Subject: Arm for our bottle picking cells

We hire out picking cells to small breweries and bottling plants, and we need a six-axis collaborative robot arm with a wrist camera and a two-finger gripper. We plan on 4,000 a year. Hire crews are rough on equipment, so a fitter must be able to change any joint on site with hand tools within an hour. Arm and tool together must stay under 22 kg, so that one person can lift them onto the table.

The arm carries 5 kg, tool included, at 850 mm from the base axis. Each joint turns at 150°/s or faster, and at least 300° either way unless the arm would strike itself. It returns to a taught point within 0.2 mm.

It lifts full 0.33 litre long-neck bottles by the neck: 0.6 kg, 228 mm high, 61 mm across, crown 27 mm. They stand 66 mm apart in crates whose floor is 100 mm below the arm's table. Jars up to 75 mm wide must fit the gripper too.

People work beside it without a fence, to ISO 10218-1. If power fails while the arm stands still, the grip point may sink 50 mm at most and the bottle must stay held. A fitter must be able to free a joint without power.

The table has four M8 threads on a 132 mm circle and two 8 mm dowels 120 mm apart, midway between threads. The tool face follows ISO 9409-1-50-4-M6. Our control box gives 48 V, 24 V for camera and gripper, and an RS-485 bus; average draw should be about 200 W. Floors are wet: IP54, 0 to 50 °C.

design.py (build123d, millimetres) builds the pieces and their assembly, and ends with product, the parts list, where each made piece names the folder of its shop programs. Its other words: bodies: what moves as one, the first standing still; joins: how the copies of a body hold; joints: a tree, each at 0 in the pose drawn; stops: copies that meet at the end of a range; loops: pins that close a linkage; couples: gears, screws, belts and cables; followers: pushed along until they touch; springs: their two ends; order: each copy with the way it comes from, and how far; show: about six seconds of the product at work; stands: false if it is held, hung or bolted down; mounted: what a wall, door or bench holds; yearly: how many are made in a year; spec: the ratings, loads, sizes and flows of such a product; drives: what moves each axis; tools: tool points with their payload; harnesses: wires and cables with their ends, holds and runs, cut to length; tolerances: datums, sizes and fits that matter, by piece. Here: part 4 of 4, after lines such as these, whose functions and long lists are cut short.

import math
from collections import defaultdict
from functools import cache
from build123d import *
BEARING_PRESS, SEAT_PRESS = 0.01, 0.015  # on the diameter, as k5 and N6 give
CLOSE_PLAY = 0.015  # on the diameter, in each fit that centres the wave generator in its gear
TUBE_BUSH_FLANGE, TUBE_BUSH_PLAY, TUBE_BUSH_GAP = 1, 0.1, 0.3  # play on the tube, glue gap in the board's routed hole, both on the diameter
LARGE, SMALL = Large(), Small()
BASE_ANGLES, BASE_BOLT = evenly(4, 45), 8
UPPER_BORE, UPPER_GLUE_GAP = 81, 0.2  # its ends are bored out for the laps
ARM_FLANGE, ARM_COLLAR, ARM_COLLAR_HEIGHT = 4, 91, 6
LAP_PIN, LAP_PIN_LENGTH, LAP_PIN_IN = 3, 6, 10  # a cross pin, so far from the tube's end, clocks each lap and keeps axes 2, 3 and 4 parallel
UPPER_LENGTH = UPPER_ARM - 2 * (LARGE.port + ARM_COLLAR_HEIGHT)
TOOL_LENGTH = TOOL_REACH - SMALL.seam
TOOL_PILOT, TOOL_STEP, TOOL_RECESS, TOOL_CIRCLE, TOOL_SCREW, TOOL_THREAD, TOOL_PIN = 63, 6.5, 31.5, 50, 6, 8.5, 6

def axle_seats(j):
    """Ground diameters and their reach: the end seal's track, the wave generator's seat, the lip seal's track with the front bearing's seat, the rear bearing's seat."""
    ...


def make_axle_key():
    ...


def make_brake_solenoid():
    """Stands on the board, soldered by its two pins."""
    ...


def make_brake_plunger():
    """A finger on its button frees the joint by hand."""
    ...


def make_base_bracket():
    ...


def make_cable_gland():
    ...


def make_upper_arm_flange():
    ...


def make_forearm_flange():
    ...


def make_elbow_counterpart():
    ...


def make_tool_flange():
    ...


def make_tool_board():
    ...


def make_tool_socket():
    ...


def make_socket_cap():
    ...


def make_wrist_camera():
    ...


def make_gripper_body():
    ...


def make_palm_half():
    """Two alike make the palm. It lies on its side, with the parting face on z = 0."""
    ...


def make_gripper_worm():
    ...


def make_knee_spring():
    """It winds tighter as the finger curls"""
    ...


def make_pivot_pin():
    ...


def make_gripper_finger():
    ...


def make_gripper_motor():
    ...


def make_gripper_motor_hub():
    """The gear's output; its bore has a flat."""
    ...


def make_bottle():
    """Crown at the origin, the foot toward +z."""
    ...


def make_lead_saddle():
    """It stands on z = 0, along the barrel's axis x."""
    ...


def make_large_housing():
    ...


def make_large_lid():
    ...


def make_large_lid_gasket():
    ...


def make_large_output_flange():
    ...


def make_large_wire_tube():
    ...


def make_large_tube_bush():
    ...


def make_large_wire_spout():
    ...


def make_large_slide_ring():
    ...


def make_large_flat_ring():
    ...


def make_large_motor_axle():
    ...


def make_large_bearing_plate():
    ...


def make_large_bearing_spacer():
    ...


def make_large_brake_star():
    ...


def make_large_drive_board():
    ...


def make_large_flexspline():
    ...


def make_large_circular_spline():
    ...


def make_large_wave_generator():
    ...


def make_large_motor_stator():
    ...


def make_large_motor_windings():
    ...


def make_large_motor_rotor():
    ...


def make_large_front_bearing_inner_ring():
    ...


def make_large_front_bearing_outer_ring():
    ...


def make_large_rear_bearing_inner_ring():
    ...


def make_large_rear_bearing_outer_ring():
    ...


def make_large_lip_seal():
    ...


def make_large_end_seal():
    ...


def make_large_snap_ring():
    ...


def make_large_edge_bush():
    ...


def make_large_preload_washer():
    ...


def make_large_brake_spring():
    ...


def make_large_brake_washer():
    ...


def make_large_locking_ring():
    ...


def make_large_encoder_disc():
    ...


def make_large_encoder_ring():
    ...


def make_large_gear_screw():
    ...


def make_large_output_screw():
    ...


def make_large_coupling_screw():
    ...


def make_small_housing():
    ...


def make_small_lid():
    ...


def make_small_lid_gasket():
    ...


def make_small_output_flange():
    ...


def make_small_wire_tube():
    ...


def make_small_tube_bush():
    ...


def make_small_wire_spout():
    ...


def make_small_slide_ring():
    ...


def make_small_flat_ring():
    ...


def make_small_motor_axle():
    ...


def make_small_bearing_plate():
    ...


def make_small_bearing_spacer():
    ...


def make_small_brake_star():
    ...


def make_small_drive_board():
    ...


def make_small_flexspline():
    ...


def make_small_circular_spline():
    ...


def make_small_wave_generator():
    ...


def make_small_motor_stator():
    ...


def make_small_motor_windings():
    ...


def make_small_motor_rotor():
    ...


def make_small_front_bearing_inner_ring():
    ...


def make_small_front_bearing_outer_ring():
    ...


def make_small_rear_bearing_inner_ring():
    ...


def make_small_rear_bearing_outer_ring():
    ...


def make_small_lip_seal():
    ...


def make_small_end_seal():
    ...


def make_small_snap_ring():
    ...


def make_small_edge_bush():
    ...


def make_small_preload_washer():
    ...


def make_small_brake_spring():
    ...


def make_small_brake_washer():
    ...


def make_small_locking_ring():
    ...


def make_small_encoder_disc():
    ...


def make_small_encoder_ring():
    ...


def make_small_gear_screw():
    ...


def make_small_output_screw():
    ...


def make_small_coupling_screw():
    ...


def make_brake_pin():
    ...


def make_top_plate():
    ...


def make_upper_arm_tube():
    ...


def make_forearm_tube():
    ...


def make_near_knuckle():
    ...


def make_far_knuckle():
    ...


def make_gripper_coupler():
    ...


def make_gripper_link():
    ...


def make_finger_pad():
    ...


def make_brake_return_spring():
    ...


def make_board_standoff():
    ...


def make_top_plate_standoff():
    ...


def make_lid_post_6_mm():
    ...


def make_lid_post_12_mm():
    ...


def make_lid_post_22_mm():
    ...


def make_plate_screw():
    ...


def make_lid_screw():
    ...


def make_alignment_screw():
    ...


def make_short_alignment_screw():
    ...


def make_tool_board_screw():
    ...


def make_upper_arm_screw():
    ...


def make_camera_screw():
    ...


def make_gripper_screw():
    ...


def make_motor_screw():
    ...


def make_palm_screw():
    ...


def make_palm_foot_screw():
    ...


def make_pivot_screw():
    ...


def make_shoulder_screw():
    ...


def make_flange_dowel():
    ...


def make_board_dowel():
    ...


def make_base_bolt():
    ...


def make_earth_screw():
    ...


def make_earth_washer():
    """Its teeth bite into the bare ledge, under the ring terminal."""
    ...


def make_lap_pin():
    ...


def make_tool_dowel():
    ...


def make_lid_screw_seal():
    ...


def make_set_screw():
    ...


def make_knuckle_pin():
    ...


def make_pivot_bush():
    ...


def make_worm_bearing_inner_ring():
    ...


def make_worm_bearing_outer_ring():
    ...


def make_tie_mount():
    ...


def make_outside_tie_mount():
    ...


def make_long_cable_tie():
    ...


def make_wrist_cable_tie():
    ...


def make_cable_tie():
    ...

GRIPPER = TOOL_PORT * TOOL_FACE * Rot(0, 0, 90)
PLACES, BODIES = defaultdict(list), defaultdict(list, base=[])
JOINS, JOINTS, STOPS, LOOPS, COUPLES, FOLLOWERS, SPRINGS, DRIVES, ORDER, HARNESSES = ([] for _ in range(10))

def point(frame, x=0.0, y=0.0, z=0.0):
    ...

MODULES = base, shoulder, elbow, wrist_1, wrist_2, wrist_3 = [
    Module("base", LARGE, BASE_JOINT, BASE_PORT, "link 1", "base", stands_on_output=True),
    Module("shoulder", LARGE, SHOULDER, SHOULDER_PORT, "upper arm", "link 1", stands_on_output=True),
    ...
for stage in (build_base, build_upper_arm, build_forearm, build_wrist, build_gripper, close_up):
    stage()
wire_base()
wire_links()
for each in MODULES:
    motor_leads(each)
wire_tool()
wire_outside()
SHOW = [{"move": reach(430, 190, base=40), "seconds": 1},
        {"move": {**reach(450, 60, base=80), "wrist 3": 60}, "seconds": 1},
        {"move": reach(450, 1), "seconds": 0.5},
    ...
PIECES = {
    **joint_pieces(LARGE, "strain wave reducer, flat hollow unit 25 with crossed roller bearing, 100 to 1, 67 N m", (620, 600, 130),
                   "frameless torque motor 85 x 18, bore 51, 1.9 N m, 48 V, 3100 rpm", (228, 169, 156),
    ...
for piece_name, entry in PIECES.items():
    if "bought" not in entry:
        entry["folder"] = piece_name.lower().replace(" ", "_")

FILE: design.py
def close_seats(j):
    """Pressed seats, and the chain of fits that centres the wave generator: ground on the axle, fine turned or bored on the others."""
    def seat(diameter, z, band, **more):
        return {"at": [0, diameter / 2, z], "size": [-band, band], "ra": 0.8, **more}

    gear_bore, pilot = [0, j.gear / 2, j.gear_seat - 3], [0, (j.stator - CLOSE_PLAY) / 2, j.plate_seat - 0.5]
    return {f"{j.name} motor axle": {"features": [seat(d, low + 2, 0.004) for d, low, _ in axle_seats(j)[1:]]},
            f"{j.name} housing": {"datums": [[0, j.race / 2, j.gear_seat], gear_bore],
                                  "features": [{"at": gear_bore, "size": "H7"}, {"at": [j.port - j.sunk / 2, j.pilot / 2, 0], "size": "H8"},
                                               {"at": [0, j.stator / 2, j.plate_seat - 3], "size": "H6", "position": 0.02},
                                               seat(j.front_seat, j.front_z + 2, 0.008, position=0.02)]},
            f"{j.name} bearing plate": {"datums": [[0, j.plate / 2 - 2, j.plate_seat], pilot],
                                        "features": [{"at": pilot, "size": "js7"}, seat(j.rear[1] - SEAT_PRESS, j.rear_z + 2, 0.008, position=0.02)]},
            f"{j.name} output flange": {"features": [seat(j.tube_seat, j.flange_face + 2, 0.008)]},
            f"{j.name} wire tube": {"features": [seat(j.tube_seat + j.tube_press, j.flange_face + 2, 0.008), {"at": [0, (j.journal - TUBE_BUSH_PLAY) / 2, j.board_top], "size": "h8", "ra": 0.8}]},
            f"{j.name} tube bush": {"features": [{"at": [0, j.journal / 2, j.board_top], "size": [-0.03, 0.03]}]}}


TOLERANCES = {**close_seats(LARGE), **close_seats(SMALL),
              "Upper arm tube": {"features": [{"at": [0, UPPER_BORE / 2, z], "size": "H9"} for z in (LAP_PIN_IN, UPPER_LENGTH - LAP_PIN_IN)]},
              "Upper arm flange": {"features": [{"at": [0, (UPPER_BORE - UPPER_GLUE_GAP) / 2, ARM_COLLAR_HEIGHT + LAP_PIN_IN], "size": "h8"}]},
              "together": [["Upper arm tube", "Upper arm flange"], ["Forearm tube", "Elbow counterpart"], ["Forearm tube", "Forearm flange"]],
              "Tool flange": {"features": [{"at": [d / 2, 0, 3 - TOOL_LENGTH], "size": fit} for d, fit in ((TOOL_RECESS, "H7"), (TOOL_PILOT, "h8"), (-TOOL_CIRCLE, "H7"))]}}

if __name__ == "__main__":
    assembly = Compound(children=[
        *[place * make_large_housing() for place in PLACES["Large housing"]],  # Large housing
        *[place * make_large_lid() for place in PLACES["Large lid"]],  # Large lid
        *[place * make_large_lid_gasket() for place in PLACES["Large lid gasket"]],  # Large lid gasket
        *[place * make_large_output_flange() for place in PLACES["Large output flange"]],  # Large output flange
        *[place * make_large_wire_tube() for place in PLACES["Large wire tube"]],  # Large wire tube
        *[place * make_large_tube_bush() for place in PLACES["Large tube bush"]],  # Large tube bush
        *[place * make_large_wire_spout() for place in PLACES["Large wire spout"]],  # Large wire spout
        *[place * make_large_slide_ring() for place in PLACES["Large slide ring"]],  # Large slide ring
        *[place * make_large_flat_ring() for place in PLACES["Large flat ring"]],  # Large flat ring
        *[place * make_large_motor_axle() for place in PLACES["Large motor axle"]],  # Large motor axle
        *[place * make_large_bearing_plate() for place in PLACES["Large bearing plate"]],  # Large bearing plate
        *[place * make_large_bearing_spacer() for place in PLACES["Large bearing spacer"]],  # Large bearing spacer
        *[place * make_large_brake_star() for place in PLACES["Large brake star"]],  # Large brake star
        *[place * make_large_drive_board() for place in PLACES["Large drive board"]],  # Large drive board
        *[place * make_large_flexspline() for place in PLACES["Large flexspline"]],  # Large flexspline
        *[place * make_large_circular_spline() for place in PLACES["Large circular spline"]],  # Large circular spline
        *[place * make_large_wave_generator() for place in PLACES["Large wave generator"]],  # Large wave generator
        *[place * make_large_motor_stator() for place in PLACES["Large motor stator"]],  # Large motor stator
        *[place * make_large_motor_windings() for place in PLACES["Large motor windings"]],  # Large motor windings
        *[place * make_large_motor_rotor() for place in PLACES["Large motor rotor"]],  # Large motor rotor
        *[place * make_large_front_bearing_inner_ring() for place in PLACES["Large front bearing inner ring"]],  # Large front bearing inner ring
        *[place * make_large_front_bearing_outer_ring() for place in PLACES["Large front bearing outer ring"]],  # Large front bearing outer ring
        *[place * make_large_rear_bearing_inner_ring() for place in PLACES["Large rear bearing inner ring"]],  # Large rear bearing inner ring
        *[place * make_large_rear_bearing_outer_ring() for place in PLACES["Large rear bearing outer ring"]],  # Large rear bearing outer ring
        *[place * make_large_lip_seal() for place in PLACES["Large lip seal"]],  # Large lip seal
        *[place * make_large_end_seal() for place in PLACES["Large end seal"]],  # Large end seal
        *[place * make_large_snap_ring() for place in PLACES["Large snap ring"]],  # Large snap ring
        *[place * make_large_edge_bush() for place in PLACES["Large edge bush"]],  # Large edge bush
        *[place * make_large_preload_washer() for place in PLACES["Large preload washer"]],  # Large preload washer
        *[place * make_large_brake_spring() for place in PLACES["Large brake spring"]],  # Large brake spring
        *[place * make_large_brake_washer() for place in PLACES["Large brake washer"]],  # Large brake washer
        *[place * make_large_locking_ring() for place in PLACES["Large locking ring"]],  # Large locking ring
        *[place * make_large_encoder_disc() for place in PLACES["Large encoder disc"]],  # Large encoder disc
        *[place * make_large_encoder_ring() for place in PLACES["Large encoder ring"]],  # Large encoder ring
        *[place * make_large_gear_screw() for place in PLACES["Large gear screw"]],  # Large gear screw
        *[place * make_large_output_screw() for place in PLACES["Large output screw"]],  # Large output screw
        *[place * make_large_coupling_screw() for place in PLACES["Large coupling screw"]],  # Large coupling screw
        *[place * make_small_housing() for place in PLACES["Small housing"]],  # Small housing
        *[place * make_small_lid() for place in PLACES["Small lid"]],  # Small lid
        *[place * make_small_lid_gasket() for place in PLACES["Small lid gasket"]],  # Small lid gasket
        *[place * make_small_output_flange() for place in PLACES["Small output flange"]],  # Small output flange
        *[place * make_small_wire_tube() for place in PLACES["Small wire tube"]],  # Small wire tube
        *[place * make_small_tube_bush() for place in PLACES["Small tube bush"]],  # Small tube bush
        *[place * make_small_wire_spout() for place in PLACES["Small wire spout"]],  # Small wire spout
        *[place * make_small_slide_ring() for place in PLACES["Small slide ring"]],  # Small slide ring
        *[place * make_small_flat_ring() for place in PLACES["Small flat ring"]],  # Small flat ring
        *[place * make_small_motor_axle() for place in PLACES["Small motor axle"]],  # Small motor axle
        *[place * make_small_bearing_plate() for place in PLACES["Small bearing plate"]],  # Small bearing plate
        *[place * make_small_bearing_spacer() for place in PLACES["Small bearing spacer"]],  # Small bearing spacer
        *[place * make_small_brake_star() for place in PLACES["Small brake star"]],  # Small brake star
        *[place * make_small_drive_board() for place in PLACES["Small drive board"]],  # Small drive board
        *[place * make_small_flexspline() for place in PLACES["Small flexspline"]],  # Small flexspline
        *[place * make_small_circular_spline() for place in PLACES["Small circular spline"]],  # Small circular spline
        *[place * make_small_wave_generator() for place in PLACES["Small wave generator"]],  # Small wave generator
        *[place * make_small_motor_stator() for place in PLACES["Small motor stator"]],  # Small motor stator
        *[place * make_small_motor_windings() for place in PLACES["Small motor windings"]],  # Small motor windings
        *[place * make_small_motor_rotor() for place in PLACES["Small motor rotor"]],  # Small motor rotor
        *[place * make_small_front_bearing_inner_ring() for place in PLACES["Small front bearing inner ring"]],  # Small front bearing inner ring
        *[place * make_small_front_bearing_outer_ring() for place in PLACES["Small front bearing outer ring"]],  # Small front bearing outer ring
        *[place * make_small_rear_bearing_inner_ring() for place in PLACES["Small rear bearing inner ring"]],  # Small rear bearing inner ring
        *[place * make_small_rear_bearing_outer_ring() for place in PLACES["Small rear bearing outer ring"]],  # Small rear bearing outer ring
        *[place * make_small_lip_seal() for place in PLACES["Small lip seal"]],  # Small lip seal
        *[place * make_small_end_seal() for place in PLACES["Small end seal"]],  # Small end seal
        *[place * make_small_snap_ring() for place in PLACES["Small snap ring"]],  # Small snap ring
        *[place * make_small_edge_bush() for place in PLACES["Small edge bush"]],  # Small edge bush
        *[place * make_small_preload_washer() for place in PLACES["Small preload washer"]],  # Small preload washer
        *[place * make_small_brake_spring() for place in PLACES["Small brake spring"]],  # Small brake spring
        *[place * make_small_brake_washer() for place in PLACES["Small brake washer"]],  # Small brake washer
        *[place * make_small_locking_ring() for place in PLACES["Small locking ring"]],  # Small locking ring
        *[place * make_small_encoder_disc() for place in PLACES["Small encoder disc"]],  # Small encoder disc
        *[place * make_small_encoder_ring() for place in PLACES["Small encoder ring"]],  # Small encoder ring
        *[place * make_small_gear_screw() for place in PLACES["Small gear screw"]],  # Small gear screw
        *[place * make_small_output_screw() for place in PLACES["Small output screw"]],  # Small output screw
        *[place * make_small_coupling_screw() for place in PLACES["Small coupling screw"]],  # Small coupling screw
        *[place * make_brake_pin() for place in PLACES["Brake pin"]],  # Brake pin
        *[place * make_top_plate() for place in PLACES["Top plate"]],  # Top plate
        *[place * make_base_bracket() for place in PLACES["Base bracket"]],  # Base bracket
        *[place * make_upper_arm_flange() for place in PLACES["Upper arm flange"]],  # Upper arm flange
        *[place * make_upper_arm_tube() for place in PLACES["Upper arm tube"]],  # Upper arm tube
        *[place * make_elbow_counterpart() for place in PLACES["Elbow counterpart"]],  # Elbow counterpart
        *[place * make_forearm_tube() for place in PLACES["Forearm tube"]],  # Forearm tube
        *[place * make_forearm_flange() for place in PLACES["Forearm flange"]],  # Forearm flange
        *[place * make_tool_flange() for place in PLACES["Tool flange"]],  # Tool flange
        *[place * make_tool_board() for place in PLACES["Tool board"]],  # Tool board
        *[place * make_gripper_body() for place in PLACES["Gripper body"]],  # Gripper body
        *[place * make_palm_half() for place in PLACES["Palm half"]],  # Palm half
        *[place * make_gripper_worm() for place in PLACES["Gripper worm"]],  # Gripper worm
        *[place * make_near_knuckle() for place in PLACES["Near knuckle"]],  # Near knuckle
        *[place * make_far_knuckle() for place in PLACES["Far knuckle"]],  # Far knuckle
        *[place * make_knee_spring() for place in PLACES["Knee spring"]],  # Knee spring
        *[place * make_pivot_pin() for place in PLACES["Pivot pin"]],  # Pivot pin
        *[place * make_gripper_coupler() for place in PLACES["Gripper coupler"]],  # Gripper coupler
        *[place * make_gripper_link() for place in PLACES["Gripper link"]],  # Gripper link
        *[place * make_gripper_finger() for place in PLACES["Gripper finger"]],  # Gripper finger
        *[place * make_finger_pad() for place in PLACES["Finger pad"]],  # Finger pad
        *[place * make_brake_solenoid() for place in PLACES["Brake solenoid"]],  # Brake solenoid
        *[place * make_brake_plunger() for place in PLACES["Brake plunger"]],  # Brake plunger
        *[place * make_brake_return_spring() for place in PLACES["Brake return spring"]],  # Brake return spring
        *[place * make_board_standoff() for place in PLACES["Board standoff"]],  # Board standoff
        *[place * make_top_plate_standoff() for place in PLACES["Top plate standoff"]],  # Top plate standoff
        *[place * make_lid_post_6_mm() for place in PLACES["Lid post 6 mm"]],  # Lid post 6 mm
        *[place * make_lid_post_12_mm() for place in PLACES["Lid post 12 mm"]],  # Lid post 12 mm
        *[place * make_lid_post_22_mm() for place in PLACES["Lid post 22 mm"]],  # Lid post 22 mm
        *[place * make_cable_gland() for place in PLACES["Cable gland"]],  # Cable gland
        *[place * make_tool_socket() for place in PLACES["Tool socket"]],  # Tool socket
        *[place * make_socket_cap() for place in PLACES["Socket cap"]],  # Socket cap
        *[place * make_wrist_camera() for place in PLACES["Wrist camera"]],  # Wrist camera
        *[place * make_gripper_motor() for place in PLACES["Gripper motor"]],  # Gripper motor
        *[place * make_gripper_motor_hub() for place in PLACES["Gripper motor hub"]],  # Gripper motor hub
        *[place * make_worm_bearing_inner_ring() for place in PLACES["Worm bearing inner ring"]],  # Worm bearing inner ring
        *[place * make_worm_bearing_outer_ring() for place in PLACES["Worm bearing outer ring"]],  # Worm bearing outer ring
        *[place * make_pivot_bush() for place in PLACES["Pivot bush"]],  # Pivot bush
        *[place * make_bottle() for place in PLACES["Bottle"]],  # Bottle
        *[place * make_plate_screw() for place in PLACES["Plate screw"]],  # Plate screw
        *[place * make_lid_screw() for place in PLACES["Lid screw"]],  # Lid screw
        *[place * make_alignment_screw() for place in PLACES["Alignment screw"]],  # Alignment screw
        *[place * make_short_alignment_screw() for place in PLACES["Short alignment screw"]],  # Short alignment screw
        *[place * make_tool_board_screw() for place in PLACES["Tool board screw"]],  # Tool board screw
        *[place * make_upper_arm_screw() for place in PLACES["Upper arm screw"]],  # Upper arm screw
        *[place * make_camera_screw() for place in PLACES["Camera screw"]],  # Camera screw
        *[place * make_gripper_screw() for place in PLACES["Gripper screw"]],  # Gripper screw
        *[place * make_motor_screw() for place in PLACES["Motor screw"]],  # Motor screw
        *[place * make_palm_screw() for place in PLACES["Palm screw"]],  # Palm screw
        *[place * make_palm_foot_screw() for place in PLACES["Palm foot screw"]],  # Palm foot screw
        *[place * make_pivot_screw() for place in PLACES["Pivot screw"]],  # Pivot screw
        *[place * make_shoulder_screw() for place in PLACES["Shoulder screw"]],  # Shoulder screw
        *[place * make_flange_dowel() for place in PLACES["Flange dowel"]],  # Flange dowel
        *[place * make_board_dowel() for place in PLACES["Board dowel"]],  # Board dowel
        *[place * make_base_bolt() for place in PLACES["Base bolt"]],  # Base bolt
        *[place * make_earth_screw() for place in PLACES["Earth screw"]],  # Earth screw
        *[place * make_earth_washer() for place in PLACES["Earth washer"]],  # Earth washer
        *[place * make_tool_dowel() for place in PLACES["Tool dowel"]],  # Tool dowel
        *[place * make_lid_screw_seal() for place in PLACES["Lid screw seal"]],  # Lid screw seal
        *[place * make_set_screw() for place in PLACES["Set screw"]],  # Set screw
        *[place * make_axle_key() for place in PLACES["Axle key"]],  # Axle key
        *[place * make_lap_pin() for place in PLACES["Lap pin"]],  # Lap pin
        *[place * make_knuckle_pin() for place in PLACES["Knuckle pin"]],  # Knuckle pin
        *[place * make_long_cable_tie() for place in PLACES["Long cable tie"]],  # Long cable tie
        *[place * make_cable_tie() for place in PLACES["Cable tie"]],  # Cable tie
        *[place * make_wrist_cable_tie() for place in PLACES["Wrist cable tie"]],  # Wrist cable tie
        *[place * make_lead_saddle() for place in PLACES["Lead saddle"]],  # Lead saddle
        *[place * make_tie_mount() for place in PLACES["Tie mount"]],  # Tie mount
        *[place * make_outside_tie_mount() for place in PLACES["Outside tie mount"]],  # Outside tie mount
    ])

product = {
    "name": "Six-axis collaborative robot arm with a bottle gripper",
    "yearly": 4000,
    "pieces": PIECES,
    "bodies": dict(BODIES),
    "joins": JOINS,
    "joints": JOINTS,
    "stops": STOPS,
    "loops": LOOPS,
    "couples": COUPLES,
    "followers": FOLLOWERS,
    "springs": SPRINGS,
    "drives": DRIVES,
    # The 5 kg count the tool in. With their centre within 90 mm of the flange, wrist 1 holds them without end (10.8 N m); at 175 mm it holds 3.6 kg so, and 5 kg in passing.
    "tools": [{"on": "Tool flange-1", "at": point(GRIPPER), "payload_kg": 5}],
    # Rails: 48 V from the control box (4.2 A in a usual program, 12 A at peak), chained from board to board with the RS-485 bus;
    #   12 V, 0.4 A and 3.3 V, 0.1 A from each drive board's converters; 12 or 24 V, 0.6 A from the tool board to the tool socket;
    #   24 V, 1.1 A from the control box through the outside lead to the camera, and on to the gripper's motor with its own driver.
    # The robot's cable bears the box's 12 A. Each board fuses the wires that leave it: 8 A before AWG18 on the large ones, 3 A before AWG20 and AWG24 on the small ones.
    # Each joint: motor on its board's three-phase bridge by the motor leads (J5; large 11 A, 16 A at peak; small 1.8 A, 4.5 A at peak);
    #   brake solenoid soldered to the board, on 48 V through Q7 (0.5 A to pull in, 0.125 A to hold); optical reader (motor) and magnetic reader (output) on the board.
    # The stop button on the pendant has the drives brake to a halt, then opens the 48 V contactor in the control box, and all six pins fall in.
    # Earth comes with the robot's cable to the base bracket, and goes on through the bare faces of the couplings, the preloaded output bearings and the laps' pins; 0 V is earthed in the box.
    # Each board meets its housing at one plated mounting hole: 10 nF return the motor's common-mode current there, and a 5 V suppressor takes static, and blows the fuse if 48 V chafes through.
    # Mains and its fuse, the 48 V current limit and the braking resistor are in the control box; the tool board has its own 1 A fuse.
    "harnesses": HARNESSES,
    "tolerances": TOLERANCES,
    "order": ORDER,
    "show": SHOW,
    "stands": False,
    "mounted": ["Base bracket-1", *[f"Base bolt-{k + 1}" for k in range(len(BASE_ANGLES))]],  # the bolts go into the table
    # 18.4 kg of arm, 0.16 of camera and 1.0 of gripper
    "spec": {"grams": 19560, "volts": 48, "watts": 200, "ip": 54, "celsius": [0, 50], "mates": [["Base bracket-1", "PCD 132"], ["Tool flange-1", "PCD 50"]]},
}
